Hand-over note after the visit to a brand that sells pool equipment online.

They want a cordless robot that vacuums the floor of private pools, for owners who will not run a hose or cable. It sits at the cheap end, so cost matters more than features. They plan on 100,000 a year.

**In the pool**
- Floors up to 50 m², 2.5 m deep, sloping up to 15°. It must leave a wall by itself, and the owner must be able to suit its path to a large or a small pool.
- About 8 m³/h through it on about 30 W, for 0.8 h per charge.
- It holds back sand of 0.2 mm and coarser, and carries 0.5 kg of wet leaves and sand without dropping them when lifted.
- Everything electrical is IP68 to 2.5 m, in chlorinated water of 10 to 35 °C and in strong sun.

**In the owner's hands**
- Fetched from the bottom with a hook on a pole. Full, with eight litres of water, it loads the lifting point with 120 N. Most of that water should run off within half a minute.
- No more than 4 kg dry.
- Emptied and rinsed without tools.
- Fingers stay off anything that turns under power, and it stops when out of the water.
- It uses their present charger: 12.6 V, 1 A, with a plug for two 2.4 mm pins 8 mm apart.

**In the post**
- Parcel no larger than 450 x 450 x 250 mm, dropped from 0.8 m. The owner may drive two screws. Leaks and broken fittings cause most of their returns.

The maker is a plastics moulder with hand assembly. The tool budget has no room for separate left and right, or front and rear, versions of a piece.

**Design reasoning**

**What the pool and the parcel ask**

Three cases size the robot. Under water it must climb 15° with 0.5 kg of dirt. At the surface it hangs full: 3.6 kg plus 8 litres is 114 N, so 120 N. At 2.5 m the water presses with 25 kPa on every seal.

**1. The cleaning water also drives it**

Driven wheels need grip. At the 4 kg limit, displacing an estimated 3.15 litres, the robot weighs (4 - 3.15) x 9.81 = 8.3 N under water. With friction of 0.3 on slippery tile that gives 2.5 N of pull, and it costs a gearbox and more shaft seals. The pump's jet does better: 8 m³/h through a 33 mm nozzle leaves at 2.6 m/s and pushes with 2.2 kg/s x 2.6 = 5.8 N. Aimed 45° upward, 4.1 N of that drives the robot and as much presses it to the floor. All wheels run free.

**2. Two fixed pumps, one running at a time**

One pump with a diverter would need a driven valve in the full flow. Two equal pumps facing opposite ways need only a timer. Changing pumps reverses the robot, which takes it off a wall. Each jet lifts its own outlet flap, while suction shuts the other.

- **Power:** each 12 V motor gives 0.045 N·m at 4,500 rpm, or 21 W. The jet carries 7.5 W, so propeller, mesh and passages may lose almost two thirds.
- **Propeller:** 40 mm across with 34 mm pitch, in a duct with about 0.75 mm at the tips. It sits directly on the 3.175 mm shaft.
- **Guard:** five vanes leave gaps of (33 - 5 x 1.5) / 6 = 4.25 mm at the outlet. Three would leave 7 mm, which a small child's finger, taken as 5.6 mm, could pass. The two more cost some flow. Twenty bars hang from a collar round the duct's mouth and leave at most 4.1 mm at the intake. The collar is plain, so that the mould's side slides can leave it.

**3. Dirt below, machinery above**

A lift-out basket under a top lid would compete with the pumps and outlets for the dome's crown. Instead, water enters through two floor slots with rubber flaps, leaves its dirt in a tray and rises through a flat screen of 180 µm mesh. Two latches free the whole upper unit, and the screen and tray then rinse clean. A rib under the rim presses the screen's frame down, so dirty water cannot pass over its border. At the wheel housings, gaps of about 0.5 mm to the screen and 0.35 mm to the rim remain, which let some fine sand by.

The tray's floor is closed to keep the dirt in. Four umbrella valves in the roofs of the guide wheels' towers drain the water above the screen. Two to three litres stay with the dirt until it is tipped out. I accept that extra weight.

**4. One dry pod**

Battery, board and both motors share one sealed pod, so no lead crosses to the tray. Its white bottom shows through the tray's floor and carries the switch and charging port.

- **Main joint:** a 3 mm O-ring sits radially in a 2.25 mm gap, squeezed by 25%. A face seal would depend on flanges that bow between screws 82 mm apart.
- **Shafts:** two greased lip seals each, centred by the motor's own bearing boss. A magnetic coupling would not wear, but adds two magnet rotors per pump. Rubbing speed is 3.175 x π x 75 = 0.75 m/s.
- **Switch:** a spring holds the plunger off the switch with 0.9 N/mm x 9.1 mm = 8.2 N. Water at full depth pushes with an estimated 7 N, which is a thin margin. That push has to be measured on a moulded cap, and the spring stiffened if it comes near 8.2 N.

**5. Battery and wiring**

The 12.6 V charger fixes three lithium cells in series. At 2,600 mAh they hold 11.1 x 2.6 = 28.9 Wh, or 0.96 h at 30 W. Motors and battery use 20 AWG leads, port and electrodes 24 AWG. Each plug is of its own kind, except that the two motors share one, where a swap does no harm. Spare length lets the pod's cover lie beside its head while plugged in. Two electrodes sense water and stop the motors in air.

**6. Weight and steering**

Without ballast the robot would float. Two steel plates, 7.94 mm thick and 0.52 kg each, lie flat on the tray's floor and leave an estimated 4.4 N of weight under water.

The 80 mm main wheels carry it. A guide wheel at each end clears the floor by 1 mm, and the jet, whose line passes under the centre of drag, presses only the trailing one down, by an estimated 0.85 N. Its fork is set by hand in clicks of 3°. One click gives an arc of 141 / tan 3° = 2.7 m radius, and more clicks suit a small pool.

**7. The lift, from hook to tray**

The handle is a hollow float on two pivots. Leaf springs hold it upright in air and buoyancy does so under water, where the pole's hook must find it. Folded to its 50° stop, the crown would still stand about 260 mm high, more than the parcel allows. So the handle plugs in and is held by two screws.

In a lift these screws pull the pivots up into the dome, and the load runs on through eight screws into the rim and four latch hooks. Shared evenly, each hook carries 30 N at 5.7 mm from its root blend, on a section 10.7 x 2.03 mm: 171 / 7.3 = 23 MPa, less than half of the 50 MPa or so at which PBT yields. PBT is a little softer than acetal, so about 20 x 2.5 / 2.8 = 18 N snap a latch on, where acetal would take 20 N. The hooks bear 157.6 mm from the centre line and the hinge pins lie at 157.5 mm, so the load does not swing a latch open.

**Making it, at 100,000 a year**

- Moulded pieces get steel tools. Every paired piece is one shape used twice, turned half round where needed.
- ASA for tray, rim, top panel and handle, which stand in the sun; tinted polycarbonate for dome and outlet flaps.
- ABS inside, flame-retardant round the battery; PC-ABS for the motor mounts, whose motors may reach an estimated 80 °C.
- UV-stabilised PBT for latches.
- Acetal for forks, guide wheels, selectors, pivots, wheel pins and the switch plunger; polypropylene for main wheels and the screen's frame, glass-filled for propellers.
- Floor plates: blanked steel, painted black.
- Guide axles and contact pins: headed stainless wire. Inlet flaps, mesh and pads: die cut. Handle springs: blanked and bowed stainless strip. Switch cap: pressed silicone.
- Bought: motors, battery pack, seals, valves, switch, connectors, screws and clips.

**Assembly and service**

1. Crimp, press in and pot the electrodes in the pod's head. Weld in the mounts; fit motors, sealed carriers, propellers and ducts.
2. Crimp, press in and pot the port's pins in the cover. Fit switch parts, board and battery to it.
3. Plug in the leads, close the pod with six screws and test it with air.
4. Fit outlet flaps, pivots and springs to the dome, then rim, pod and top panel.
5. Fit plates, inlet flaps, valves and wheels to the tray.
6. Lay in the screen, lower the upper unit onto it, and pin on the latches. Pack the handle loose with its two screws.

For service, four screws under the top panel free the pod from the dome once the rest is unlatched.

**Check against the brief**

- **50 m² floor:** coverage to be tested. The path is partly random, and guide wheels may drift on slick tile.
- **15° slope:** (4.4 + 3) N x sin 15° = 1.9 N against 4.1 N of thrust; speed uphill to be tested.
- **Leaving a wall, path for pool size:** provided by the timer and the clicks; to be tested.
- **8 m³/h on 30 W:** to be tested with a dirty screen, five vanes and guarded intakes.
- **0.8 h:** not shown. Nominal capacity gives 0.96 h, but the diode in the charging line leaves the cells a little short of full, and cold water and age take more. The real time is to be tested at 10 °C, and cells of the same size but more capacity fitted if it falls short.
- **0.2 mm sand:** missed in part. The mesh holds it at 180 µm, but some can pass the gaps at the wheel housings, 0.5 mm to the screen and 0.35 mm to the rim. Soft lips on the screen's frame and in the rim's arches must close them, at the cost of two rubber strips on each side. How they meet where the round arch runs down to the screen's square notch, and how they stay on when the screen is taken out to rinse, has to be worked out.
- **0.5 kg of dirt kept in:** to be tested with leaves caught under the inlet flaps.
- **IP68 at 2.5 m:** to be tested. Creep lowers the O-ring's squeeze to an estimated 18% and the switch cap's to 11%; lip seals wear.
- **Chlorine, heat and sun:** to be tested. The steel plates will rust where their coating chips, so stainless plates or a thick plastic coat must replace the paint. A latch that breaks in a lift can drop the tray on someone's feet, so the latches are of UV-stabilised PBT: acetal would age in chlorine and sun. The pivots carry the same lift and are still acetal; they must go to PBT too, or be pulled after ageing in chlorine.
- **Pole's hook and 120 N lift:** 23 MPa at the latch hooks if all four share the load, but 47 MPa, close to yield, if two carry it. To be tested, with the handle's screws; the hooks must be thicker if they share badly.
- **Draining:** five of the eight litres in an estimated 20 s; to be tested.
- **4 kg dry:** met, 3.6 kg.
- **No tools to empty:** met, two latches open by hand at about 18 N each.
- **Fingers, and stopping in air:** met for fingers. Gaps of 4.25 mm at the outlets and 4.1 mm at the intakes are narrower than a small child's, taken as 5.6 mm. Stopping in air rests on the electrodes, to be tested. Rinsing the opened unit can wet them and start a motor, which is why the intakes have a guard too. The controller must then stop it by the low current of a dry pump.
- **Charger:** met for the pins, 2.4 mm and 8 mm apart. The brand has to send a plug, to check its polarity and its fit in the keyed 14 x 9 mm recess.
- **Parcel:** met for size, with two screws left to the owner. The body is 347 x 344 x 171 mm, and 190 mm high with the handle laid on top; of the 250 mm allowed, that leaves 30 mm above and below for padding and board. Drops to be tested.
- **No handed tools:** met.
- **Cost:** not costed. Tools, pieces and assembly have to be priced, and the brand asked for its target.

The model that follows does not yet have the soft lips at the wheel housings. They keep fine sand from returning to the pool, as the brief asks, and it cannot be released without them, nor with floor plates that are only painted.

design.py (build123d, millimetres) builds the pieces and their assembly, and ends with product, the parts list, where each made piece names the folder of its shop programs. Its other words: bodies: what moves as one, the first standing still; joins: how the copies of a body hold; joints: a tree, each at 0 in the pose drawn; stops: copies that meet at the end of a range; followers: pushed along until they touch; rolls: how it runs on the floor; springs: their two ends; cables: drawn only; order: each copy with the way it comes from, and how far; show: about six seconds of the product at work; along: threaded on before the wire is fixed; bends: pressed aside as the other moves; limbs: a latch, tab or flap that bends as part of its piece; yearly: how many are made in a year; spec: the ratings, loads, sizes and flows of such a product; drives: what moves each axis; tools: tool points with their payload. Part 1 of 3:

FILE: design.py
"""Cordless pool floor cleaner with two jet pumps. x across, y along travel, z up; the origin is on the floor under the pod."""

import functools
import math

from build123d import *


SIDES = (1, -1)
WALL = 2.5  # dome and small mouldings
THICK = 3  # tray, rim and pod
SMALL, SMALL_PILOT, SMALL_CLEAR, SMALL_BOSS = 2.9, 2.3, 3.2, 6  # tapping screw, its cored hole, clearance hole and boss
LARGE, LARGE_PILOT, LARGE_CLEAR, LARGE_BOSS = 3.5, 2.8, 3.9, 7
DIRECTOR_W, DIRECTOR_H = 0.7, 0.4  # the ridge that melts in an ultrasonic weld

# Plan of dome and rim: half width and half length of the dome's foot, how square it is, and the rim round it
DOME_X, DOME_Y, SQUARE, RIM_W = 151.5, 158, 0.81, 14
RIM_LOW, RIM_EDGE, SEAT = 47, 73, 76  # heights of the rim's lower edge, its shoulder and the dome's seat
RIM_IN = 29  # from the outside to the rim's inner edge
RIM_RIB = [(0, 21), (20, 21), (34, 18.5), (48, 24), (62, 18.5), (90, 17)]  # direction and inset of the rib that seals on the screen's frame
ARCH_RISE, ARCH_HALF, ARCH_LEAN = 28.5, 65, 3  # the rim climbs over each wheel
ARCH_GAP = 0.35  # between rim and wheel housing, where the pump would draw water past the screen
RIM_SCREW_INSET, RIM_SCREW_TURNS = 24.5, (36, 73)

# Dome
CREASE, SHOULDER = 88, 160  # where the skirt ends; the crown of the shell without its spine
SIDE_BOW, END_BOW = 17, 55  # how much of the fall to the sides and to the ends is a gentle bow
SPINE_TOP, SPINE_FOOT, SPINE_RISE, SPINE_END = 66, 71, 14.5, 146
FIELD_TOP, FIELD_R, FIELD_CROWN, FIELD_X, FIELD_TURN = 170.5, 172, 400, 45.5, 47.5  # the sunken field: a barrel about x
FIELD_Z = FIELD_TOP - FIELD_R
PANEL_X, PANEL_Y, PANEL_TURN, PANEL_T = 45, 47.6, 16.2, 2
VENT_L, VENT_W = 14, 2.2  # at the crown, each side of the panel, a slot through panel and dome lets the air out as the robot sinks, and takes a blade to prise the panel up
SPRUE_D, CHANNEL_DEEP = 6, 0.6  # the hole where the dome's sprue is drilled out, and a channel from there to both slots
HOOK_Y, HOOK_W, HOOK_Z = 26, 8, 154  # the panel's snap hooks
DIAMONDS, DIAMOND_PITCH, DIAMOND_TURN, DIAMOND_W, CHEVRON_H = 7, 12.5, 19.2, 6.8, 3.6
FLAP_X, FLAP_GAP, FLAP_FROM, FLAP_TO = 18.4, 0.35, 24.2, 38.9  # outlet flap: half width, gap round it, and its edges as angles on the field
HINGE_TURN, HINGE_R, HINGE_D, HINGE_SWEEP = 25.9, FIELD_R - 4.8, 3, 7  # its trunnions
HINGE_Y, HINGE_Z = HINGE_R * math.sin(math.radians(HINGE_TURN)), FIELD_Z + HINGE_R * math.cos(math.radians(HINGE_TURN))
FLAP_LIE = (FLAP_FROM + FLAP_TO) / 2  # the slope on which the flap lies
KEEPER_Z, KEEPER_X, KEEPER_Y, KEEPER_BOW = HINGE_Z - 1.7, 29, 68, 57
POCKET_X, POCKET_W, POCKET_L, POCKET_LOW = 87.6, 17.4, 84, 112  # the handle's pockets
CAP_Y, CAP_L, CAP_SEAT = 50.5, 116, 130  # the screws and length of the cap under each
WELLS, WELL_Z = [(30 * i, 22 * j) for i in SIDES for j in SIDES], 143  # where the pod is screwed to the dome

# Handle: half of its outer and of its inner edge, as (x, z)
HANDLE_OUT = [(0, 326), (31, 321.5), (57.5, 311.5), (76.5, 297), (87, 277), (93, 243), (96, 200), (95, 157)]
HANDLE_IN = [(0, 279.5), (31.5, 275.5), (56.5, 266), (69.5, 254), (78, 231), (83.5, 203), (85, 172)]
HANDLE_FOOT = [(80, 163), (80, 157)]
HANDLE_LOW, HANDLE_HIGH = HANDLE_OUT[-1][1], HANDLE_OUT[0][1]
HANDLE_T_LOW, HANDLE_T_HIGH, HANDLE_WALL = 6.5, 9.5, 2  # half thickness at foot and crown
GROOVE_PITCH, GROOVE_Z, GROOVE_TURN = 32.5, 269, 46
TONGUE_W, TONGUE_T, TONGUE_LOW, HANDLE_SCREW_Z = 10, 4.2, 140, 148.5
PIVOT_Z, PIVOT_D, BLOCK_W, BLOCK_T, HANDLE_SWING = 122, 8, 15.4, 14, 50
BLOCK_LOW, LEAF_L, LEAF_W, LEAF_T, LEAF_SPAN = -6.5, 58, 10, 0.4, 50  # a bowed leaf spring bears on each block's flat foot
LEAF_CROWN, LEAF_R, LEAF_BEND, LEAF_FREE = 18, 2, 3, 2.5  # its legs slope by LEAF_BEND with the handle upright, and are bent LEAF_FREE further
LEAF_Z, LEDGE_W = PIVOT_Z + BLOCK_LOW - LEAF_T - 0.02, 1.6
LEAF_BARB, LEAF_BARB_W, LEAF_ROOM = 0.8, 5, 0.8  # its ends snap under barbs, with room to tilt

# Tray
FLOOR, TRAY_TOP, FLANGE_Z = 12, 58, 52
TRAY_HALF, TRAY_CORNER, TRAY_DRAFT = 143.5, 70, 3
BULGE_X, BULGE_EDGE, BULGE_Y = 100, 143.5, 160  # each end bows out beyond the corners
COLLAR_D, FLOOR_HOLE = 119, 111.5
TOWER_Y, TOWER_D, TOWER_FRONT, TOWER_TOP, TOWER_BOSS = 141, 62, 157, FLANGE_Z + THICK, 61
DRAIN_X, DRAIN_D, DRAIN_HUB, DRAIN_RIB, VALVE_D, VALVE_STEM = 19, 16, 6.5, 1.8, 20, 3.5  # two drain ports in the roof of each tower
HOUSING_X, HOUSING_OUT, HOUSING_R = 137, 162.5, 44
GUSSET_YS, GUSSET_H = (88, 98), 8
INLET_X, INLET_Y, INLET_L, INLET_W, INLET_TOP, INLET_RIB = 81, 86, 100, 20, 32, 40
STRIP_Y, STRIP_PITCH, STRIP_L, RUBBER_T = 69.5, 56, 84, 1.5
SPACER_D, SPACER_H = 5.2, 1.2  # collars under the strip limit the flap's squeeze to a fifth
PLATE_IN, PLATE_OUT, PLATE_L, PLATE_T, PLATE_Z, PLATE_SCREWS = 48, 129, 116, 7.94, FLOOR + THICK, [(94, 35), (94, -35)]  # the plates' thickness, 5/16 inch

# Wheels
WHEEL_D, WHEEL_W, WHEEL_X, WHEEL_CROWN, TREADS, SPOKES = 80, 30, 143.5, 13, 20, 6
AXLE_Z, STUB_D, STUB_END, WHEEL_PIN_D, HUB_CAP_D = WHEEL_D / 2, 15, 168, 9.8, 24
HUB_L, WHEEL_PIN_GRIP = STUB_END - WHEEL_X - 0.4, STUB_END - HOUSING_X + THICK
WHEEL_BARB = 0.6  # each barb is the stem's own round set out by this, so that it passes the bore as the slot closes
GUIDE_D, GUIDE_FLANGE, GUIDE_W, GUIDE_AXLE_D = 41, 44, 18, 4
# The main wheels carry the robot, and one guide wheel steers at a time. The jet's line crosses the axis 30 under the centre of drag,
# so at speed 4 N x 30 / 141 = 0.85 N press the trailing wheel down, and the leading one lifts clear.
GUIDE_LIFT = 1
GUIDE_Z, FORK_IN, FORK_OUT, STEM_D, STEM_FLAT = GUIDE_FLANGE / 2 + GUIDE_LIFT, 9.8, 13.3, 10, 4
STEM_RING, AXLE_RING, PROP_RING = (7, 14, 0.9), (3.2, 7, 0.6), (2.3, 6, 0.6)  # DIN 6799: groove, outside, thickness
AXLE_HEAD_D, AXLE_HEAD_H, AXLE_GROOVE = 6.8, 1.6, -2 * FORK_OUT - 0.2
# A fork is set in clicks of 3 degrees. One click (A in front, B to the other side behind) gives an arc of 141 / tan 3 = 2.7 m radius across the pool,
# and a straight fork (C) the way back. More clicks are for small pools, and for slick floors on which the wheel drifts.
SELECTOR_D, SELECTOR_TOP, STEER, CLICK = 16, 66, (24, -15), 3
SELECTOR_ARM, ARM_W, ARM_T, PEG_W, TOOTH_DEEP, TOOTH_TIP = 26, 7, 1.6, 2.6, 0.7, 0.2
ARM_PRESET = 0.5  # the tooth is moulded so much lower than its notch, and the bent arm takes up the fork's play
NOSE_R, NOSE_W, STOP_W = 12.5, 7.6, 3  # the arm springs from a stiff nose, which swings between two posts
FORK_CROWN, STEM_TOP = GUIDE_Z + GUIDE_FLANGE / 2 + 2, SELECTOR_TOP + 4.5

# Latches
LATCH_X, LATCH_T, LATCH_TOP, LATCH_LEAN = 164.8, 2.8, 104.5, 2.4
LATCH_PIN_X, LATCH_PIN_Z, LATCH_PIN_D, KNUCKLE_R, FOOT_IN, FOOT_OUT, LUG_T = 157.5, 41, 3, 4, 60, 76, 3
LATCH_PIN_L = 24
BEAD_X, BEAD_Y, BEAD_W, BEAD_L, BEAD_Z = 157.6, 63.5, 1.6, 11, 77.6  # the catch under each hook
HOOK_TIP, HOOK_LEAD, HOOK_ROOT, BARB_DEEP, BARB_RAMP = 150.8, 18, 1.5, 0.7, 35  # about 18 N at the crest push a latch over its two beads, or pull it off them
WELT_W, WELT_H = 4, 0.8  # raised edge round the wheel

# Screen
SCREEN_T, MESH_T, FRAME_W, RIB_W, RIB_Y, SCREEN_HOLE, TOWER_HOLE = 3, 0.3, 11, 7, 28, 117, 58
SCREEN_TOP, SCREEN_NOTCH, TOWER_HOLE_END = TRAY_TOP + SCREEN_T, 87.6, 151.5

# Pod: the white cover's bottom shows
POD_D, POD_LOW, POD_DRAFT, POD_FLANGE, POD_TOP = 110, 12.5, 2.5, 69, 122
POD_FLOOR, POD_JOINT = POD_LOW + THICK, POD_FLANGE + THICK
HEAD_D, RING_D, RING_CORD, POD_SCREW_R, POD_SCREWS = 145, 138, 3, 82, 6
GLAND_DEEP, GLAND_H, SPIGOT_H, SPIGOT_PLAY = 2.25, 4, 8, 0.55  # the O-ring is squeezed by a quarter between the cover's spigot and the head's bore, and centres them; the screws only keep the halves together
KEY_TURN, KEY_W, KEY_H = 150, 6, 11  # a key lets the head go on one way round
SWITCH_AT, CAP_D, CAP_PAD, CLAMP_R, CLAMP_Z = (0, -8), 29, 18.3, 23, 22
CAP_BEAD, CAP_WEB, CAP_GLAND = 2.2, 1.2, 1.6  # the cap seals by a round bead on a web, in the gap between the cover's floor and the clamp
# A spring holds the plunger on its ledge against 2.5 m of water on the cap, so the switch is not touched; a thumb needs about 17 N.
PLUNGER_D, PLUNGER_Z, PLUNGER_T, PLUNGER_TOP, PLUNGER_GAP = 18, 20.6, 1.5, 26, 0.2
SPRING_D, SPRING_WIRE, SPRING_COILS, SPRING_FREE = 15, 1, 3.5, 20
LAMP_R = 12  # the lamp shines down between the clamp's spokes, and through the cap
PORT_AT, PORT_TURN, PORT_L, PORT_W, PORT_DEEP, PIN_PITCH, PIN_D, PIN_TAIL = (-37, -20), 120, 14, 9, 8, 8, 2.4, 4.5
BARREL_D, BARREL_BORE, BARREL_DEEP = 1.9, 1.2, 3  # crimp barrel of a size 20 contact, for 20 to 24 AWG
ELECTRODE_AT = (-50, 0)
BATTERY_X, CELL_D, PACK_H, PAD_T, HOLDER_Z, HOLDER_EARS = 32, 18.6, 68, 3, 28, [(25, 37), (25, -37)]
BOARD_X0, BOARD_X1, BOARD_L, BOARD_R, BOARD_T, BOARD_Z = -30, 16, 76, 3, 1.6, 33
BOARD_HOLES = [(-25, 33.5), (-25, -33.5), (11, 33.5), (0, -33.5)]
SOCKET_X, BATTERY_Y, MOTOR_Y, PORT_Y, SENSOR_Y = -23.5, 0, 12, -23.5, 23.5  # sockets along the board's edge
POWER_PITCH, SIGNAL_PITCH, SENSOR_PITCH, PLUG_OUT = 3.96, 2.5, 2, 4
# JST VH, XH and PH: poles, pitch, width, length, height, post. Only the two motors share a plug, and it does no harm to swap them.
PACK, POWER, SIGNAL, SENSOR = (3, POWER_PITCH, 8.5, 11.8, 9.4, 1.1), (2, POWER_PITCH, 8.5, 8.6, 9.4, 1.1), (2, SIGNAL_PITCH, 5.8, 7.4, 7, 0.64), (2, SENSOR_PITCH, 4.5, 5.9, 6, 0.5)
SWITCH_W, SWITCH_H, SWITCH_OUT, SWITCH_STEM, SWITCH_TRAVEL, SWITCH_PIN, SWITCH_ROW = 8.5, 8.2, 12.5, 3.3, 2.5, 2.5, 5

# Pumps, measured along the jet from the motor's mount
JET_TURN, JET_Z, ROOF = 45, 49, 79  # the jet's rise, where it crosses the pod's axis, and the mount's distance from there
MOTOR_D, MOTOR_L, MOTOR_BOSS, MOTOR_SCREW, SHAFT_D, SHAFT_FLAT, SHAFT_END = 35.8, 50, 13, 12.5, 3.175, 1.2, 34
TERMINAL_X, TERMINAL_L = 11.8, 5
MOUNT_R, MOUNT_HOLE, MOUNT_KEY = 23.5, 40, 4
HUB_D, HUB_LOW, HUB_PLAY = 16.6, -1.2, 0.1  # the seal carrier's hub reaches into the mount, and is centred by the motor's own bearing boss
NOZZLE_D, NOZZLE_H, DUCT_SCREW, SEAL_D, SEAL_W = 35, 8, 30, 10, 3
SEAL_OVER = 0.2  # a rubber-cased seal is made so much over its bore (ISO 6194)
PROP_D, PROP_PITCH, PROP_HUB, PROP_LOW, PROP_MID, PROP_SEAT, PROP_TOP, BLADES = 40, 34, 9, 13, 26, 16.5, 31.5, 3
PROP_PRESS, PROP_GRIP = 0.03, 14
DUCT_D, DUCT_MOUTH, OUTLET_D, DUCT_WALL = 41.5, 19, 33, 2
APRON_X, APRON_FROM, APRON_TO, APRON_T, LIP_R = 22, 5.8, 42.5, 3.2, 2  # the duct's apron shuts the flap's window all round the nozzle; lengths from the hinge
VANES, VANE_PITCH, VANE_T, VANE_LOW, VANE_TOP = 5, 5.75, 1.5, 36, 43  # they keep fingers off the propeller
BARS, BAR_TURN, BAR_W, BAR_DEEP, BAR_R = 10, 15, 2, 4, 24.5  # and so do bars round the intake, ten on each side of the duct's legs, with gaps of 4.1 at most


def tan(degrees):
    return math.tan(math.radians(degrees))


def pin(d, z0, z1, draft=1):
    """A drafted round boss or core pin: d across at z0, narrowing toward z1."""
    plane = Plane((0, 0, z0), x_dir=(1, 0, 0), z_dir=(0, 0, z1 - z0))
    high = abs(z1 - z0)
    return Solid.make_cone(d / 2, d / 2 - high * tan(draft), high, plane) if draft else Solid.make_cylinder(d / 2, high, plane)


def block(w, l, z0, z1, draft=1, r=0):
    """A drafted block, rib or pocket: w by l at z0 with corners of radius r, narrowing toward z1."""
    high = abs(z1 - z0)
    if draft < 0:
        more = high * tan(-draft)
        return block(w + 2 * more, l + 2 * more, z1, z0, -draft, r and r + more)
    with BuildPart() as part:
        with BuildSketch():
            RectangleRounded(w, l, r) if r else Rectangle(w, l)
        extrude(amount=high, taper=draft)
    return Pos(0, 0, z0) * Rot(0 if z1 > z0 else 180, 0, 0) * part.part.solid()


def turned(*points):
    """A body of revolution about z from its half section (r, z); a third number rounds that corner."""
    with BuildPart() as part:
        with BuildSketch(Plane.XZ) as section:
            with BuildLine():
                Polyline(*[p[:2] for p in points], close=True)
            make_face()
            for p in points:
                if len(p) > 2:
                    fillet(section.vertices().sort_by_distance((p[0], p[1], 0))[0], p[2])
        revolve(axis=Axis.Z)
    return part.part.solid()


def prism(points, plane, start, end):
    """A polygon on a plane, extruded from start to end along the plane's normal."""
    return Solid.extrude(plane.offset(start) * Face(Wire.make_polygon(points)), plane.z_dir * (end - start))


def both_ends(shape):
    """A feature and its twin, half a turn round."""
    return [shape, Rot(0, 0, 180) * shape]


def ease(t):
    """A smooth step from 0 to 1."""
    t = min(max(t, 0), 1)
    return t * t * (3 - 2 * t)


def plan(turn, inset):
    """The point of the rim's outline in that direction, moved inward by inset."""
    c, s = math.cos(math.radians(turn)), math.sin(math.radians(turn))
    reach = math.sqrt(2 / (1 + math.sqrt(1 - 4 * SQUARE * (c * s) ** 2)))
    u, v = reach * c, reach * s
    out = Vector(u * (1 - SQUARE * v * v) / DOME_X, v * (1 - SQUARE * u * u) / DOME_Y).normalized()
    return Vector(DOME_X * u, DOME_Y * v) + out * (RIM_W - inset)


def rib_inset(turn):
    """How far inside the rim's outline its rib runs in that direction."""
    turn = 90 - abs(turn % 180 - 90)
    return RIM_RIB[0][1] + sum((after - before) * ease((turn - start) / (end - start)) for (start, before), (end, after) in zip(RIM_RIB, RIM_RIB[1:]))


def rail(inset, z, climbs=False, leans=False, rib=False):
    """A closed line round the robot at height z, inset from the rim's outside or from its rib; it may climb the wheel arches, and lean in there."""
    points = []
    for turn in range(90, 450, 4):
        arch = max(1 - (plan(turn, RIM_W).Y / ARCH_HALF) ** 2, 0) ** 2
        points.append(plan(turn, inset + ARCH_LEAN * arch * leans + rib_inset(turn) * rib) + Vector(0, 0, z + ARCH_RISE * arch * climbs))
    return Wire([Edge.make_spline(points, periodic=True, parameters=list(range(len(points) + 1)))])


def ring(*rails):
    """The solid between rails that stand at the corners of its section; a list of rails is a rounded corner."""
    groups = [r if isinstance(r, list) else [r] for r in rails]
    faces = [f for g in groups if len(g) > 1 for f in Shell.make_loft(g).faces()]
    faces += [Face.make_surface_from_curves(a[-1].edge(), b[0].edge()) for a, b in zip(groups, groups[1:] + groups[:1])]
    return Solid(Shell(faces)).fix()


RIM_SCREWS = [(p.X * i, p.Y * j) for p in (plan(t, RIM_SCREW_INSET) for t in RIM_SCREW_TURNS) for i in SIDES for j in SIDES]
JET = Pos(0, 0, JET_Z) * Rot(JET_TURN - 90, 0, 0) * Pos(0, 0, ROOF)  # the rear pump's frame: z along the jet, from the face of its mount
PORT = Pos(*PORT_AT) * Rot(0, 0, PORT_TURN)
HALF_TURN = Rot(0, 0, 180)
ENDS = (HALF_TURN, Location())  # front, then rear; left, then right
ALONG_X, ALONG_Y = Rot(0, 90, 0), Rot(-90, 0, 0)  # turn z onto x and onto y


# Dome, rim and handle


def dome_height(x, y, wall):
    """Height of the dome's skin, or of a face that lies wall under it: shell, spine and the scallops at the pockets' ends."""
    x, y = abs(x), abs(y)
    spine = ease((SPINE_FOOT - 0.8 * wall - x) / (SPINE_FOOT - SPINE_TOP))

    def smooth(x, y):
        u, v = (x / DOME_X) ** 2, (y / DOME_Y) ** 2
        out = u + v - SQUARE * u * v
        bow = (SIDE_BOW * u + END_BOW * v) / (u + v) if u + v else 0
        fade = max(1 - (y / SPINE_END) ** 4, 0) ** 2
        return SHOULDER - bow * out - (SHOULDER - CREASE - bow) * out**4 + spine * fade * SPINE_RISE * (1 - (x / 98) ** 2)

    z = smooth(x, y)
    scallop = 3 * ease((x - 72 + wall) / 8) * ease((98 + wall / 2 - x) / 4) * ease((y - 22) / 26) * ease((86 - y) / 38)
    return z - scallop - wall * math.hypot(1, (smooth(x + 0.01, y) - z) * 100, (smooth(x, y + 0.01) - z) * 100)


def field(wall, half, turn, flank, sunk=0, round=0, high=22):
    """All that lies over the field's floor (sunk below the barrel), half to each side and turn to each end, grown by wall."""
    floor, half = FIELD_R - sunk - wall, half + wall * (1 - tan(flank) / 2)
    edge = floor - half**2 / (2 * FIELD_CROWN)
    turn += math.degrees(wall / FIELD_R)
    with BuildPart() as part:
        with BuildSketch(Pos(0, 0, FIELD_Z) * Rot(turn, 0, 0) * Plane.XZ.location):
            with BuildLine():
                ThreePointArc((-half, edge), (0, floor), (half, edge))
                Polyline((half, edge), (half + high * tan(flank), edge + high), (-half - high * tan(flank), edge + high), (-half, edge))
            make_face()
        revolve(axis=Axis((0, 0, FIELD_Z), (-1, 0, 0)), revolution_arc=2 * turn)
        if round:
            fillet([e for e in part.edges().filter_by(GeomType.LINE) if abs(e.tangent_at().X) < 0.9], 2.5 * round + wall)
            fillet(part.faces().sort_by_distance((0, 0, FIELD_Z + floor))[0].edges(), round + wall)
    return part.part.solid()


def barrel(depth):
    """The field's barrel, depth under its face."""
    return field(0, 60, 60, 0, depth, high=40)


def on_field(turn, x=0):
    """A frame on the field's floor, z square to it."""
    return Pos(0, 0, FIELD_Z) * Rot(-turn, 0, 0) * Pos(x, 0, FIELD_R - x * x / (2 * FIELD_CROWN)) * Rot(0, math.degrees(x / FIELD_CROWN), 0)


@functools.cache
def dome_body(wall):
    """The dome as one solid, or the room that lies wall inside it; it reaches below the seat."""
    half = [0, 14, 28, 40, 50, 57, 61, 63, 64.5, 66, 67.5, 69, 70.5, 72, 74, 77, 81, 86, 90, 93, 95, 97, 99, 101, 104, 109, 116, 124, 132, 140, 147, 154]
    across = [-x for x in half[:0:-1]] + half
    sections = []
    for y in range(-161, 162, 7):
        top = [Vector(x, y, dome_height(x, y, wall)) for x in across]
        feet = [top[-1], Vector(across[-1], y, -20), Vector(across[0], y, -20), top[0]]
        sections.append(Wire([Edge.make_spline(top, parameters=across), *(Edge.make_line(a, b) for a, b in zip(feet, feet[1:]))]))
    with BuildPart() as body:
        add(Solid.make_loft(sections))
        add(Solid.make_loft([rail(RIM_W + wall - 0.1, SEAT - 4 - wall), rail(RIM_W + wall + 2, 180)], ruled=True), mode=Mode.INTERSECT)
        add(field(wall, FIELD_X, FIELD_TURN, 18, round=2), mode=Mode.SUBTRACT)
        add(field(wall, PANEL_X + 0.2, PANEL_TURN + 0.07, 1, PANEL_T), mode=Mode.SUBTRACT)
    return body.part.solid()


def under_seat():
    """What lies under the dome's foot."""
    return ring(rail(5, SEAT, True), rail(40, SEAT, True), rail(40, 60), rail(2, 60))


def handle_pocket(grow=0):
    """The pocket for a pivot block; with grow, the outside of its walls."""
    if grow:
        return block(POCKET_W + 2 * grow - 1, POCKET_L + 2 * grow - 1, POCKET_LOW, 175, -0.6, 1.5 + grow)
    return block(POCKET_W - 0.8, POCKET_L - 0.8, POCKET_LOW - 1, 175, -0.6, 1.5)


def bearing_slot(d, z, low, x0, x1):
    """A bearing along x at height z that is open downward."""
    with BuildPart() as slot:
        with BuildSketch(Plane.YZ.offset(x0)):
            with BuildLine():
                flare = (z - low) * tan(2)
                Polyline((-d / 2, z), (-d / 2 - flare, low), (d / 2 + flare, low), (d / 2, z))
                ThreePointArc((d / 2, z), (0, z + d / 2), (-d / 2, z))
            make_face()
        extrude(amount=x1 - x0)
    return slot.part.solid()


def flap_window(gap):
    """The outlet flap's outline, gap larger all round; its upper edge is round about the hinge."""
    with BuildPart() as window:
        with BuildSketch(Plane.YZ):
            radial = lambda turn, r: (r * math.sin(math.radians(turn)), FIELD_Z + r * math.cos(math.radians(turn)))
            end = FLAP_TO + math.degrees(gap / FIELD_R)
            Polygon(radial(HINGE_TURN, FIELD_R - 5), radial(end, FIELD_R - 5), radial(end, FIELD_R + 4), radial(HINGE_TURN, FIELD_R + 4), align=None)
            with Locations((HINGE_Y, HINGE_Z)):
                Circle(HINGE_SWEEP + gap)
        extrude(amount=FLAP_X + gap, both=True)
        fillet(window.edges().filter_by(GeomType.LINE).filter_by(Plane.YZ).filter_by(lambda e: 8.9 < e.length < 9.1).group_by(Axis.Y)[-1], 1.5 + gap)
    return window.part.solid()


def four(x, y):
    """Four places, mirrored about both centre lines."""
    return [(x * i, y * j) for i in SIDES for j in SIDES]


def at(places, shape):
    return [Pos(*p) * shape for p in places]


POCKETS = [(POCKET_X, 0), (-POCKET_X, 0)]


def dome_fittings():
    """All that hangs from the dome's skin."""
    return [
        *at(RIM_SCREWS, pin(LARGE_BOSS, SEAT, 130, -0.6)),
        *at(POCKETS, handle_pocket(WALL)),
        *at(four(POCKET_X, CAP_Y), pin(LARGE_BOSS, CAP_SEAT, 160, -1)),
        *at(WELLS, pin(12.5, WELL_Z - 1.5, 175, -1)),
        *at(four(PANEL_X + 1.3, HOOK_Y), block(2.2, HOOK_W + 2, HOOK_Z, 172, -0.6)),  # ribs that the panel's hooks catch under
        *at(four(KEEPER_X, KEEPER_Y), pin(SMALL_BOSS, KEEPER_Z - 4, 165, -1)),
        *at(four(FLAP_X + 2.5, HINGE_Y), block(3.6, 8, KEEPER_Z, 165, -1)),  # bearings of the flaps
    ]


def dome_openings():
    """What passes through the dome from above: pockets, screw wells, air vents and hook slots."""
    return [
        *both_ends(Pos(PANEL_X - VENT_W, 0) * block(2 * VENT_W, VENT_L, HOOK_Z + 4, 172, 0, 1)),
        *at(POCKETS, handle_pocket()),
        *at(WELLS, pin(8.2, WELL_Z + WALL, 175, -1) + pin(LARGE_CLEAR, WELL_Z - 0.5, WELL_Z + 3, 0)),
        *at(four(PANEL_X - 1.5, HOOK_Y), block(3, HOOK_W + 1, HOOK_Z + 4, 172, 0)),
    ]


def dome_reliefs():
    """Two bands of diamonds with half diamonds between them, and the vents' channel."""
    diamond = Rot(0, 0, 45) * (block(DIAMOND_W + 0.8, DIAMOND_W + 0.8, 1, -0.6, 22) - block(DIAMOND_W - 3.8, DIAMOND_W - 3.8, 1.5, -1, -22))
    with BuildPart() as chevron:
        with BuildSketch(Plane.XY.offset(-0.5)):
            Polygon((0, 3), (CHEVRON_H - 0.8, CHEVRON_H + 2.2), (0.8 - CHEVRON_H, CHEVRON_H + 2.2), align=None)
        extrude(amount=1, taper=-24)
    across = [(k - DIAMONDS + 1) * DIAMOND_PITCH / 2 for k in range(2 * DIAMONDS - 1)]
    return [
        field(0, PANEL_X - VENT_W - 1, 1.4, 1, PANEL_T + CHANNEL_DEEP, high=3),
        *[on_field(s * DIAMOND_TURN, x) * diamond for s in SIDES for x in across[::2]],
        *[on_field(s * DIAMOND_TURN, x) * half for s in SIDES for x in across[1::2] for half in both_ends(chevron.part.solid())],
    ]


def dome_cores():
    """What is cored from below: screw holes, the sockets for the pod's posts, and the bearings."""
    return [
        *at(RIM_SCREWS, pin(LARGE_PILOT + 0.1, SEAT - 1, SEAT + 16, 0.5)),
        *at(four(POCKET_X, CAP_Y), pin(LARGE_PILOT + 0.1, CAP_SEAT - 1, CAP_SEAT + 12, 0.5)),
        *at(four(KEEPER_X, KEEPER_Y), pin(SMALL_PILOT + 0.05, KEEPER_Z - 5, KEEPER_Z + 6, 0.5)),
        *at(WELLS, pin(8.1, WELL_Z - 2, WELL_Z, 10)),
        *at(POCKETS, bearing_slot(PIVOT_D + 0.4, PIVOT_Z, POCKET_LOW - 1, -13, 13)),
        *at([(0, HINGE_Y), (0, -HINGE_Y)], bearing_slot(HINGE_D + 0.4, HINGE_Z, KEEPER_Z - 1, -FLAP_X - 5, FLAP_X + 5)),
    ]


def make_dome():
    with BuildPart() as room:
        add(dome_body(WALL))
        add(dome_fittings(), mode=Mode.SUBTRACT)
    with BuildPart() as dome:
        add(dome_body(0))
        add(room.part, mode=Mode.SUBTRACT)
        add([under_seat(), *dome_cores(), *dome_openings(), *dome_reliefs(), *both_ends(flap_window(FLAP_GAP))], mode=Mode.SUBTRACT)
        add(pin(SPRUE_D, FIELD_TOP, FIELD_TOP - 10, 0), mode=Mode.SUBTRACT)
    return dome.part


def make_top_panel():
    with BuildPart() as panel:
        add(field(0, PANEL_X - 0.1, PANEL_TURN, 1, PANEL_T))
        arm, barb = PANEL_X - 0.15, HOOK_Z - 0.05  # four snap hooks, whose barbs slope at 45 degrees and let go when the panel is prised up
        hook = prism([(arm - 1.7, 168), (arm - 1.2, barb - 3), (arm - 0.1, barb - 3), (arm + 0.9, barb - 1.2), (arm + 0.9, barb - 0.7), (arm + 0.2, barb), (arm, 168)], Plane.XZ, -5, 5)
        hook &= Pos(arm, 0) * block(10, HOOK_W + 0.4, 168, barb - 4, 1)
        with Locations((0, HOOK_Y), (0, -HOOK_Y)):
            add(both_ends(hook))
        add(barrel(0), mode=Mode.SUBTRACT)
        Box(100, 2 * PANEL_Y, 400, mode=Mode.INTERSECT)
        add(both_ends(Pos(PANEL_X, 0) * block(2 * VENT_W, VENT_L, HOOK_Z, 172, 0, 1)), mode=Mode.SUBTRACT)
    return panel.part


def make_outlet_flap():
    """The rear flap, about its hinge."""
    with BuildPart() as flap:
        add(barrel(WALL) - barrel(0))
        add(flap_window(0), mode=Mode.INTERSECT)
        with Locations((0, HINGE_Y, HINGE_Z)):  # two trunnions on ears
            for side in SIDES:
                add(Pos(side * (FLAP_X - 1.45), 0, 0) * Rot(-FLAP_LIE, 0, 0) * block(3.2, 4.6, 2.8, -2, 1))
                add(ALONG_X * pin(HINGE_D, side * (FLAP_X - 2), side * (FLAP_X + 4), 0))
    with BuildPart() as placed:
        add(Rot(FLAP_LIE, 0, 0) * Pos(0, -HINGE_Y, -HINGE_Z) * flap.part.solid())
    return placed.part


def make_flap_keeper():
    """A bow under each flap's trunnions."""
    with BuildPart() as keeper:
        with BuildSketch() as bow:
            with Locations((0, KEEPER_BOW)):
                Rectangle(2 * KEEPER_X, 6)
            with GridLocations(2 * FLAP_X + 16.4, 1, 2, 1), Locations((0, 66)):
                Rectangle(15, 24)
            fillet(bow.vertices(), 2)
        extrude(amount=-2)
        with GridLocations(2 * KEEPER_X, 1, 2, 1), Locations((0, KEEPER_Y)):  # cups that take the dome's bosses
            add(pin(10.4, -1, -6, 2))
            add([pin(SMALL_BOSS + 0.3, -4, 1, -2), pin(SMALL_CLEAR, -7, 0, 0)], mode=Mode.SUBTRACT)
    return keeper.part


def wheel_arch(r, x0, x1, draft=0):
    """An arch of radius r over the right wheel from x0 to x1, with legs that spread toward the floor."""
    with BuildPart() as arch:
        for x, radius in ((x0, r), (x1, r + (x1 - x0) * tan(draft))):
            with BuildSketch(Plane.YZ.offset(x)):
                with BuildLine():
                    top = CenterArc((0, AXLE_Z), radius, 2, 176)
                    foot = (top @ 0).X + (top @ 0).Y * tan(2)
                    Polyline(top @ 1, (-foot, 0), (foot, 0), top @ 0)
                make_face()
        loft(ruled=True)
    return arch.part.solid()


def rim_outside():
    """The rim's rails from the foot of its skirt over the shoulder to its inner edge."""
    shoulder = [rail(i, RIM_EDGE + z, True, True) for i, z in ((0.5, -3.4), (0.8, -2.1), (1.6, -1), (2.7, -0.3), (3.8, 0.1))]
    return [rail(0, RIM_LOW), shoulder, rail(12.5, SEAT, True, True), rail(RIM_IN, SEAT, True)]


def rim_underside():
    """The rails back from there: deck, the rib that holds the screen down, and skirt."""
    under = SEAT - THICK
    rib = [rail(1.4, under, True, rib=True), rail(0.9, SCREEN_TOP, rib=True), rail(-0.9, SCREEN_TOP, rib=True), rail(-1.4, under, True, rib=True)]
    return [rail(RIM_IN, under, True), *rib, rail(12.9, under, True, True), rail(3.4, RIM_EDGE - 3.2, True, True), rail(2.8, RIM_LOW)]


def rim_beads():
    """Beads for the latches' hooks."""
    return at(four(BEAD_X, BEAD_Y), block(BEAD_W, BEAD_L, BEAD_Z, RIM_EDGE - 0.4, -8))


def rim_openings():
    """The arches over the wheels, and the screw holes."""
    return [*both_ends(wheel_arch(HOUSING_R + THICK + ARCH_GAP, 130, 220, 0.6)), *at(RIM_SCREWS, pin(LARGE_CLEAR, SEAT - THICK - 1, SEAT + 1, 0))]


def make_rim():
    with BuildPart() as rim:
        add(ring(*rim_outside(), *rim_underside()))
        add(rim_beads())
        add(rim_openings(), mode=Mode.SUBTRACT)
    return rim.part


def handle_depth(z):
    return HANDLE_T_LOW + (HANDLE_T_HIGH - HANDLE_T_LOW) * (z - HANDLE_LOW) / (HANDLE_HIGH - HANDLE_LOW)


def handle_line(inset, below=None):
    """The handle's outline moved inward by inset: on the joint face, or so far below the slanting front face."""
    def edge(half, way):
        line = Edge.make_spline([(-x, z) for x, z in half[:0:-1]] + half)
        return [line @ (k / 40) + (line % (k / 40)).rotate(Axis.Z, way) * inset for k in range(41)]

    outer, inner = edge(HANDLE_OUT, -90), edge(HANDLE_IN, 90)
    outer[0], outer[-1] = (Vector(p.X, HANDLE_LOW + inset) for p in (outer[0], outer[-1]))
    foot = [Vector(HANDLE_FOOT[0][0] + inset, HANDLE_FOOT[0][1] - inset / 4), Vector(HANDLE_FOOT[1][0] + inset, HANDLE_LOW + inset)]
    lift = lambda points: [Vector(p.X, p.Y, 0 if below is None else handle_depth(p.Y) - below) for p in points]
    edges = [Edge.make_spline(lift(points), parameters=list(range(41))) for points in (outer, inner)]
    for corners in (lift([inner[-1], *foot, outer[-1]]), lift([inner[0], *(Vector(-p.X, p.Y) for p in foot), outer[0]])):
        edges += [Edge.make_line(a, b) for a, b in zip(corners, corners[1:])]
    return Wire(edges)


def handle_room(wall):
    return Solid.make_loft([Pos(0, 0, -1) * handle_line(wall), handle_line(wall + 0.25, wall + 0.6)], ruled=True)


def handle_director():
    """The ridge on the right half of a shell's joint face, which melts into the flat left half of the other shell."""
    outer, inner = (Solid.make_loft([Pos(0, 0, 0.1) * handle_line(HANDLE_WALL / 2 - s * DIRECTOR_W / 2), Pos(0, 0, -DIRECTOR_H) * handle_line(HANDLE_WALL / 2 - s * 0.05)], ruled=True) for s in SIDES)
    return (outer - inner) & Pos(59.5, 250) * block(120, 200, -1, 1, 0)


def make_handle_shell():
    """Half of the hollow float, lying on its joint face; two of them are welded together by ultrasound."""
    face = Plane((0, HANDLE_LOW, HANDLE_T_LOW), x_dir=(1, 0, 0), z_dir=(0, HANDLE_T_LOW - HANDLE_T_HIGH, HANDLE_HIGH - HANDLE_LOW))
    with BuildPart() as shell:
        add(Solid.make_loft([handle_line(0), handle_line(0.2, 0.7), handle_line(0.9, 0)], ruled=True))
        add(Solid.make_loft([handle_line(2.4, 0.6), handle_line(2, -0.5)], ruled=True), mode=Mode.SUBTRACT)  # the face lies sunk in a border
        grooves = [face.location * Pos(0, GROOVE_Z - HANDLE_LOW + k * GROOVE_PITCH) * Rot(0, 0, GROOVE_TURN) * block(400, 1.6, 0, -1.2, 12) for k in range(-6, 4)]
        add(Solid.make_loft([handle_line(2.7, 2), handle_line(2.5, 0.3)], ruled=True) & Compound(grooves), mode=Mode.SUBTRACT)
        add(handle_room(HANDLE_WALL), mode=Mode.SUBTRACT)
        for x, z in ((30, 298), (78, 262)):  # pegs on one side meet sockets on the other
            with Locations((x, z), (-x, z)):
                add(pin(5.4, 0, handle_depth(z) - 2, -1))
            add(Pos(x, z) * turned((0, 0.5), (1.4, 0.5), (1.35, -2), (1, -2.5), (0, -2.5)))
            add(Pos(-x, z) * pin(3, -1, 5, 0.5), mode=Mode.SUBTRACT)
        with Locations((POCKET_X, (TONGUE_LOW + HANDLE_LOW + 1) / 2), (-POCKET_X, (TONGUE_LOW + HANDLE_LOW + 1) / 2)):
            add(block(TONGUE_W, HANDLE_LOW + 1 - TONGUE_LOW, 0, TONGUE_T, 1, 1))
        with Locations((POCKET_X, HANDLE_SCREW_Z), (-POCKET_X, HANDLE_SCREW_Z)):
            add(pin(SMALL_PILOT, -1, 5, 0), mode=Mode.SUBTRACT)
        add(handle_director())
    return shell.part


def tongue_socket():
    """The room for a tongue of the handle, with its lead-in."""
    top = HANDLE_LOW - PIVOT_Z
    return block(TONGUE_W + 0.75, 2 * TONGUE_T + 0.75, top + 1, -7.5, 0.55) + block(TONGUE_W + 2.4, 2 * TONGUE_T + 2.4, top + 0.4, top - 1, 40)


def make_pivot_block():
    """A socket for the handle's tongue, about its trunnions."""
    top, low = HANDLE_LOW - PIVOT_Z, BLOCK_LOW
    with BuildPart() as part:
        with Locations((0, 0, (top + low) / 2)):
            add([ALONG_Y * block(BLOCK_W, top - low, 0, s * BLOCK_T / 2, 1) for s in SIDES])
        add(ALONG_X * turned((0, -11), (PIVOT_D / 2 - 0.5, -10.9), (PIVOT_D / 2, -10.4), (PIVOT_D / 2, 10.4), (PIVOT_D / 2 - 0.5, 10.9), (0, 11)))
        add(tongue_socket(), mode=Mode.SUBTRACT)
        with GridLocations(BLOCK_W + 5.4, 1, 2, 1):  # the trunnions are cored from both sides
            add([ALONG_Y * block(5, 3, s * 1.2, s * 6, -2) for s in SIDES], mode=Mode.SUBTRACT)
        add(Pos(0, 0, HANDLE_SCREW_Z - PIVOT_Z) * ALONG_Y * pin(SMALL_CLEAR, -10, 10, 0), mode=Mode.SUBTRACT)
    return part.part


LEDGE = LEAF_Z - POCKET_LOW - ((LEAF_SPAN - LEAF_CROWN) / 2 + LEDGE_W) * tan(LEAF_BEND)  # its height in the pocket cap


def barb_windows():
    """The openings under a pocket cap's two barbs, which drain the pocket too."""
    return both_ends(Pos(0, LEAF_L / 2 - 0.2) * block(LEAF_BARB_W + 0.4, LEAF_BARB + 0.6, LEDGE + LEAF_T + LEAF_ROOM, -WALL - 1, -1))


def make_pocket_cap():
    """Closes a handle pocket from below, and carries the lower halves of its bearings and the leaf spring."""
    high, seat = PIVOT_Z - POCKET_LOW, CAP_SEAT - POCKET_LOW
    with BuildPart() as cap:
        add(block(POCKET_W + 2 * WALL, CAP_L, 0, -WALL, 1, 5))
        with GridLocations(POCKET_W + 1.8, 1, 2, 1):
            add(block(2.4, PIVOT_D + 0.4, -1, high - 2, 2))
        add(Pos(0, 0, high) * ALONG_X * pin(PIVOT_D + 0.4, -15, 15, 0), mode=Mode.SUBTRACT)
        bay = (LEAF_L - LEAF_SPAN) / 2 + 2.2  # a ledge for each end of the leaf, walled on three sides
        add(both_ends(Pos(0, (LEAF_SPAN + bay) / 2) * block(LEAF_W + 3.6, bay, LEDGE + 3, -1, -1) - block(LEAF_W + 0.4, LEAF_L + 0.6, -2, LEDGE + 4, -1)))
        add(both_ends(Pos(0, (LEAF_SPAN + LEDGE_W) / 2) * block(LEAF_W + 2, LEDGE_W, LEDGE, -1, -1)))
        tip, root, under = LEAF_L / 2 - LEAF_BARB, LEAF_L / 2 + 0.8, LEDGE + LEAF_T + LEAF_ROOM
        add(both_ends(prism([(root, under), (tip, under), (tip + 0.02, under + 0.4), (root, LEDGE + 3)], Plane.YZ, -LEAF_BARB_W / 2, LEAF_BARB_W / 2)))
        add([*barb_windows(), block(LEAF_W + 1, 2 * LEAF_CROWN, 0.5, -0.6, 5, 1)], mode=Mode.SUBTRACT)  # and room under the leaf
        with Locations((0, CAP_Y), (0, -CAP_Y)):  # cups that reach up to the dome's bosses
            add(pin(11.6, -1, seat))
            add([pin(8, -WALL - 1, seat - WALL), pin(LARGE_CLEAR, 0, seat + 1, 0)], mode=Mode.SUBTRACT)
    return cap.part


def make_handle_spring():
    """Each edge of a pivot block's foot bends it as the handle leans, by 3.6 at most (3.9 N/mm, 660 MPa); the two leaves right the handle with three times the moment of its weight."""
    with BuildPart() as leaf:
        with BuildSketch(Plane.YZ) as side:
            drop = (LEAF_L - LEAF_CROWN) / 2 * tan(LEAF_BEND)
            under = [(-LEAF_L / 2, -drop), (-LEAF_CROWN / 2, 0), (LEAF_CROWN / 2, 0), (LEAF_L / 2, -drop)]
            Polygon(*under, *[(y, z + LEAF_T) for y, z in under[::-1]], align=None)
            for z, r in ((0, LEAF_R), (LEAF_T, LEAF_R + LEAF_T)):
                fillet(side.vertices().filter_by(lambda v: abs(v.Y - z) < 0.001), r)
        extrude(amount=LEAF_W / 2, both=True)
        fillet(leaf.edges().filter_by(Axis.Z).filter_by(lambda e: abs(e.center().Y) > LEAF_CROWN), 1)
    return leaf.part


# Tray, wheels, latches and screen


def tray_plan(inset, z, part):
    """The tray's outline at height z: its "corners" or its bowed "ends"."""
    grow = (z - FLOOR) * tan(TRAY_DRAFT) - inset
    with BuildSketch() as outline:
        if part == "corners":
            RectangleRounded(2 * (TRAY_HALF + grow), 2 * (TRAY_HALF + grow), TRAY_CORNER + grow)
        else:
            sag = BULGE_Y - BULGE_EDGE
            radius = (BULGE_X**2 + sag**2) / (2 * sag)
            Rectangle(2 * (BULGE_X + grow), 400)
            for side in SIDES:
                with Locations((0, side * (BULGE_Y - radius))):
                    Circle(radius + grow, mode=Mode.INTERSECT)
            fillet(outline.vertices(), max(10 + grow, 1))
    return Pos(0, 0, z) * outline.sketch.face()


@functools.cache
def tray_body(inset, top):
    """The tray as one solid, or the room inset inside it."""
    bodies = []
    for part in ("corners", "ends"):
        with BuildPart() as body:
            extrude(Pos(0, 0, -top) * tray_plan(inset, top, part), top - FLOOR - inset, taper=TRAY_DRAFT)
            fillet(body.faces().sort_by(Axis.Z)[-1].edges(), (7 if part == "corners" else 6) - inset)
        bodies.append(Pos(0, 0, top) * Rot(180, 0, 0) * body.part.solid())
    return bodies[0] + bodies[1]


def tower_room(low=FLOOR - 1, top=FLANGE_Z, grow=0):
    """The rear guide wheel's room: round, and flat toward the tray's end."""
    return Pos(0, TOWER_Y) * (pin(TOWER_D + 2 * grow, low, top, 1) & Pos(0, TOWER_FRONT - TOWER_Y - 40) * block(100, 80 + 2 * grow, low, top, 0.6))


def tower_arch():
    with BuildPart() as arch:
        with BuildSketch(Plane.XZ.offset(-TOWER_FRONT + 2)):
            with BuildLine():
                Polyline((-12.5, 36), (-24, FLOOR - 1), (24, FLOOR - 1), (12.5, 36))
                TangentArc((12.5, 36), (-12.5, 36), tangent=(-11.5, 25))
            make_face()
        extrude(amount=-15)
    return arch.part.solid()


def latch_lug():
    """A lug of the right latch's hinge, about y = 0."""
    with BuildPart() as lug:
        with BuildSketch(Plane.XZ):
            with Locations((LATCH_PIN_X, LATCH_PIN_Z)):
                Circle(KNUCKLE_R)
            Polygon((TRAY_HALF + 0.5, FLANGE_Z + 1), (TRAY_HALF - 0.5, 30), (LATCH_PIN_X + 1, LATCH_PIN_Z - 3.7), (LATCH_PIN_X - 0.3, LATCH_PIN_Z), (LATCH_PIN_X - 0.1, FLANGE_Z + 1), align=None)
        extrude(amount=3, both=True)
        add(Pos(150, 0) * block(40, LUG_T + 0.2, FLANGE_Z + 1, 25, 0.55), mode=Mode.INTERSECT)
    return lug.part.solid()


LUG_YS = [s * y for s in SIDES for y in (FOOT_IN - 0.3 - LUG_T / 2, FOOT_OUT + 0.3 + LUG_T / 2)]
INLET = Pos(INLET_X, INLET_Y)  # the rear inlet; the front one lies half a turn round


def stub_bore():
    """The bore for the right wheel's pin."""
    return Pos(0, 0, AXLE_Z) * ALONG_X * pin(WHEEL_PIN_D + 0.2, HOUSING_X - 6, STUB_END + 1, -0.55)


def tooth(high):
    """The selector's tooth, or a notch for it, up to that height over its tip."""
    tip, half = TOWER_TOP - TOOTH_DEEP, TOOTH_TIP / 2
    return [(-half, tip), (half, tip), (half + high * tan(30), tip + high), (-half - high * tan(30), tip + high)]


def drain_port():
    """Four windows round the hole for a valve's stem."""
    with BuildPart() as port:
        with BuildSketch(Plane.XY.offset(FLANGE_Z - 0.5)):
            Circle(DRAIN_D / 2)
            Circle(DRAIN_HUB / 2, mode=Mode.SUBTRACT)
            for turn in (0, 90):
                Rectangle(DRAIN_D + 1, DRAIN_RIB, rotation=turn, mode=Mode.SUBTRACT)
            Circle(VALVE_STEM / 2)
        extrude(amount=THICK + 1)
    return port.part.solids()


DRAINS = [(s * DRAIN_X, t * TOWER_Y) for t in (-1, 1) for s in SIDES]

def make_tray():
    """Its floor is closed, so that the dirt stays in with the last two litres until it is tipped out. The five litres over the screen run off through the towers."""
    inside = FLOOR + THICK
    with BuildPart() as tray:
        add(tray_body(0, TOWER_TOP))
        add(Solid.make_loft([rail(3.6, FLANGE_Z), rail(3.7, TOWER_TOP)], ruled=True))  # flange that fills the rim
        for part in ("corners", "ends"):  # lip for the screen
            extrude(tray_plan(0, TOWER_TOP, part), TRAY_TOP - TOWER_TOP, dir=(0, 0, 1))
        add(tray_body(THICK, TRAY_TOP + 1), mode=Mode.SUBTRACT)

        # collar round the pod
        add(turned((FLOOR_HOLE / 2 - 2, inside - 1), (COLLAR_D / 2 + 2.6, inside - 1), (COLLAR_D / 2 + 2.2, TRAY_TOP), (COLLAR_D / 2 + 0.2, TRAY_TOP), (COLLAR_D / 2 - 0.3, inside), (FLOOR_HOLE / 2 - 2, inside)))
        add(pin(FLOOR_HOLE, FLOOR - 1, inside + 1, 0), mode=Mode.SUBTRACT)

        # towers of the guide wheels, each with a bearing, a row of notches and two stops for the selector, and two drain ports
        tower = Pos(0, TOWER_Y) * pin(TOWER_D + 2 * WALL, inside - 1, TRAY_TOP, 1) & tray_body(1, TRAY_TOP + 1)
        add(both_ends(tower - Pos(0, TOWER_Y) * pin(TOWER_HOLE + 2, TOWER_TOP, TRAY_TOP + 1, -2).intersect(Pos(0, -20) * block(100, 80, TOWER_TOP, TRAY_TOP + 1, 0)).solid()))
        add(both_ends(Pos(0, TOWER_Y) * turned((0, TOWER_TOP - 1), (10.5, TOWER_TOP - 1), (10.5, TOWER_TOP), (8.2, TOWER_TOP + 1.5), (8, TOWER_BOSS), (0, TOWER_BOSS))))
        add(both_ends(tower_room()) + both_ends(tower_arch()), mode=Mode.SUBTRACT)
        add(both_ends(Pos(0, BULGE_Y + 4.5) * block(53, 10, FLOOR - 1, FLANGE_Z, 0.6)), mode=Mode.SUBTRACT)  # flat round the arch
        add(both_ends(Pos(0, TOWER_Y) * pin(STEM_D + 0.4, FLANGE_Z - 1, TOWER_BOSS + 1, 0.5)), mode=Mode.SUBTRACT)
        notch = prism(tooth(TOOTH_DEEP + 0.1), Plane.XZ, SELECTOR_ARM - PEG_W / 2 - 0.5, SELECTOR_ARM + PEG_W / 2 + 1)
        for end, steer in zip(ENDS, STEER):
            stem, (first, last) = end * Pos(0, TOWER_Y), sorted((0, steer))
            add([stem * Rot(0, 0, turn) * notch for turn in range(first, last + 1, CLICK)], mode=Mode.SUBTRACT)
            add([stem * Rot(0, 0, turn) * Pos(side * ((NOSE_W + STOP_W) / 2 + 0.1), STOP_W / 2 - NOSE_R) * block(STOP_W, STOP_W, TOWER_BOSS + 3, TOWER_TOP - 1, -1) for turn, side in ((first, -1), (last, 1))])
        add([hole for window in drain_port() for hole in at(DRAINS, window)], mode=Mode.SUBTRACT)

        # gussets under the flange
        for y in GUSSET_YS:
            root = TRAY_HALF - TRAY_CORNER + math.sqrt((TRAY_CORNER + 1.5) ** 2 - (y - TRAY_HALF + TRAY_CORNER) ** 2)
            gusset = prism([(-1, FLANGE_Z + 1), (-1, FLANGE_Z - GUSSET_H - 1), (GUSSET_H + 1, FLANGE_Z + 1)], Plane.XZ, -2, 2) & block(30, 1.8, FLANGE_Z + 1, FLANGE_Z - GUSSET_H - 2)
            add([copy for side in SIDES for copy in both_ends(Pos(root, side * y) * gusset)])

        # wheel housings with their stub axles
        housing = wheel_arch(HOUSING_R + THICK, HOUSING_X - THICK, HOUSING_OUT, 0.6) & Pos(HOUSING_X + 22, 0) * block(50, 120, FLOOR, 100, 0.6)
        add(both_ends(housing & tray_body(0.5, 100)) + both_ends(housing & Pos(150, 0) * block(40, 120, FLANGE_Z, 100, 0)))
        add(both_ends(wheel_arch(HOUSING_R, HOUSING_X - 1, 175, 0.6) & Pos(HOUSING_X + 25, 0) * block(50, 120, 0, 100, 0.6)), mode=Mode.SUBTRACT)
        axle = Pos(0, 0, AXLE_Z) * ALONG_X
        add(both_ends(axle * turned((0, HOUSING_X - 1), (9.4, HOUSING_X - 1), (9.2, WHEEL_X - 0.4), (STUB_D / 2, WHEEL_X - 0.4), (STUB_D / 2 - 0.22, STUB_END - 0.6), (STUB_D / 2 - 0.8, STUB_END), (0, STUB_END))))
        add(both_ends(prism([(HOUSING_X - 1, FLOOR + 4), (HOUSING_X + 1.5, FLOOR + 4), (WHEEL_X - 1, AXLE_Z - 8), (HOUSING_X - 1, AXLE_Z - 8)], Plane.XZ, -2, 2) & Pos(0, 0, 25) * ALONG_X * block(40, 2.2, HOUSING_X - 1, WHEEL_X, 1)))
        add(both_ends(stub_bore()), mode=Mode.SUBTRACT)

        # lugs and opening stops of the latches
        lug = latch_lug()
        add([copy for y in LUG_YS for copy in both_ends(Pos(0, y) * lug)])
        for side in SIDES:
            y, reach = side * (FOOT_IN + FOOT_OUT) / 2, LATCH_PIN_X - KNUCKLE_R - 0.3
            add(both_ends(Pos(reach - 5, y) * block(10, 2, 31, FLANGE_Z + 1, -0.6) - tray_body(1, TRAY_TOP)))
            add(both_ends(Pos(LATCH_PIN_X, y, LATCH_PIN_Z) * ALONG_Y * pin(LATCH_PIN_D + 0.25, -14, 14, 0)), mode=Mode.SUBTRACT)

        # inlet throats, with two ribs across, and a rib and two bosses for the flap's strip
        add(both_ends(INLET * block(INLET_L + 2 * WALL, INLET_W + 2 * WALL, inside - 1, INLET_TOP, 1, 2)))
        add(both_ends(INLET * block(INLET_L, INLET_W, FLOOR - 1, INLET_TOP + 1, 0.6)), mode=Mode.SUBTRACT)
        for side in SIDES:
            add(both_ends(INLET * Pos(side * INLET_RIB, 0) * block(2.4, INLET_W + 2, INLET_TOP, inside, 0.6)))
            add(both_ends(Pos(INLET_X + side * STRIP_PITCH / 2, STRIP_Y) * (pin(SMALL_BOSS, INLET_TOP, inside - 1, -1) + Pos(0, 3.5) * block(2, 3, INLET_TOP, inside - 1, -1))))
        add(both_ends(Pos(INLET_X + 4, STRIP_Y - 3.2) * block(INLET_L - 16, 1.8, INLET_TOP, inside - 1, -0.6)))
        for side in SIDES:
            add(both_ends(Pos(INLET_X + side * STRIP_PITCH / 2, STRIP_Y) * pin(SMALL_PILOT + 0.1, INLET_TOP + 1, inside + 1, 0.5)), mode=Mode.SUBTRACT)

        # bosses of the floor plates, which lie flat on the floor and leave no gap for silt
        for x, y in PLATE_SCREWS:
            add(both_ends(Pos(x, y) * pin(LARGE_BOSS + 0.4, inside - 1, PLATE_Z + PLATE_T - 0.1)))
            add(both_ends(Pos(x, y) * pin(LARGE_PILOT + 0.05, PLATE_Z + PLATE_T + 1, FLOOR + 1.7, 0.5)), mode=Mode.SUBTRACT)
    return tray.part


def make_floor_plate():
    with BuildPart() as plate:
        with BuildSketch() as blank:
            with Locations(((PLATE_IN + PLATE_OUT) / 2, 0)):
                Rectangle(PLATE_OUT - PLATE_IN, PLATE_L)
            Circle(COLLAR_D / 2 + 5, mode=Mode.SUBTRACT)
            fillet(blank.vertices(), 4)
            with Locations(*PLATE_SCREWS):
                Circle(LARGE_BOSS / 2 + 0.5, mode=Mode.SUBTRACT)
        extrude(amount=PLATE_T)
    return plate.part


FLAP_BACK, FLAP_FRONT = -6, INLET_Y + INLET_W / 2 + WALL - STRIP_Y  # the inlet flap's edges, from its screws


def make_inlet_flap():
    with BuildPart() as flap:
        with BuildSketch():
            with Locations((0, (FLAP_BACK + FLAP_FRONT) / 2)):
                RectangleRounded(INLET_L + 4, FLAP_FRONT - FLAP_BACK, 3)
            with GridLocations(STRIP_PITCH, 1, 2, 1):
                Circle(SPACER_D / 2 + 0.2, mode=Mode.SUBTRACT)
        extrude(amount=RUBBER_T)
    return flap.part


def make_inlet_strip():
    with BuildPart() as strip:
        add(block(STRIP_L, 11, 0, WALL, 2, 4))
        with GridLocations(STRIP_PITCH, 1, 2, 1):
            add(pin(SPACER_D, 0, -SPACER_H, 2))
            add(pin(SMALL_CLEAR, -2, 4, 0), mode=Mode.SUBTRACT)
    return strip.part


def spoke(inset):
    """A dished spoke of the main wheel, or the room inset inside it, which is open behind."""
    r, down = WHEEL_D / 2, 1.1 * inset
    dish = prism([(0, 0), (r, 0), (r, WHEEL_W - 1.5 - down), (r - 8, WHEEL_W - 2.5 - down), (HUB_CAP_D / 2 + 1, HUB_L - 1 - down), (0, HUB_L - 1 - down)], Plane.XZ, -9, 9)
    return Pos(22.5, 0) * block(28.5 - 2 * inset, 9 - 2 * inset, 5 - 1.5 * inset, WHEEL_W, 1) & dish


def wheel_bore():
    return turned((0, -1), (STUB_D / 2 + 1.5, -1), (STUB_D / 2 + 0.27, 0.5), (STUB_D / 2 + 0.03, HUB_L + 1), (0, HUB_L + 1))


def tread_notch(wide, long):
    """A notch that narrows along z to a round end; its floor is at x = 0."""
    r = wide / 2 - long * tan(2)
    with BuildPart() as notch:
        with BuildSketch(Plane.YZ):
            with BuildLine():
                Polyline((-r, long - r), (-wide / 2, 0), (wide / 2, 0), (r, long - r))
                ThreePointArc((r, long - r), (0, long), (-r, long - r))
            make_face()
        extrude(amount=6)
    return notch.part.solid()


def make_main_wheel():
    """About its axle, from the inner face outward."""
    r = WHEEL_D / 2
    with BuildPart() as wheel:
        with BuildSketch(Plane.XZ):  # crowned tyre
            with BuildLine():
                ThreePointArc((r - 1, 0), (r, WHEEL_CROWN), (r - 1.8, WHEEL_W))
                Polyline((r - 1.8, WHEEL_W), (r - 4.1, WHEEL_W), (r - 4.4, 4), (r - 4.2, 0), (r - 1, 0))
            make_face()
        revolve(axis=Axis.Z)
        fillet(wheel.edges().filter_by(GeomType.CIRCLE).filter_by(lambda e: e.radius > r - 2), 1)
        add(turned((9, 3), (r - 2.5, 3), (r - 2.5, 5.5), (9, 5.5)))  # web
        add(turned((0, 0), (10.4, 0), (10.6, 4), (10.3, HUB_L), (0, HUB_L)))
        with PolarLocations(0, SPOKES, 30):
            add(spoke(0))
            add(spoke(2), mode=Mode.SUBTRACT)
        add(wheel_bore(), mode=Mode.SUBTRACT)
        for start, end, shift in ((-1, 1, 0), (WHEEL_W + 1, -1, 0.5)):  # long and short tread notches, staggered from side to side
            notches = []
            for k in range(TREADS):
                long, wide = ((13.5, 4), (9.5, 2.8))[k % 2]
                notches.append(Rot(0, 0, (k + shift) * 360 / TREADS) * Pos(r - 2.2 - shift * 1.7, 0, start) * Rot(0, end * 5, 0) * Rot(90 - end * 90, 0, 0) * tread_notch(wide, long + shift * 3))
            add(notches, mode=Mode.SUBTRACT)
    return wheel.part


def wheel_pin_bore():
    return pin(6, -WHEEL_PIN_GRIP - 5, 0, 0.6)
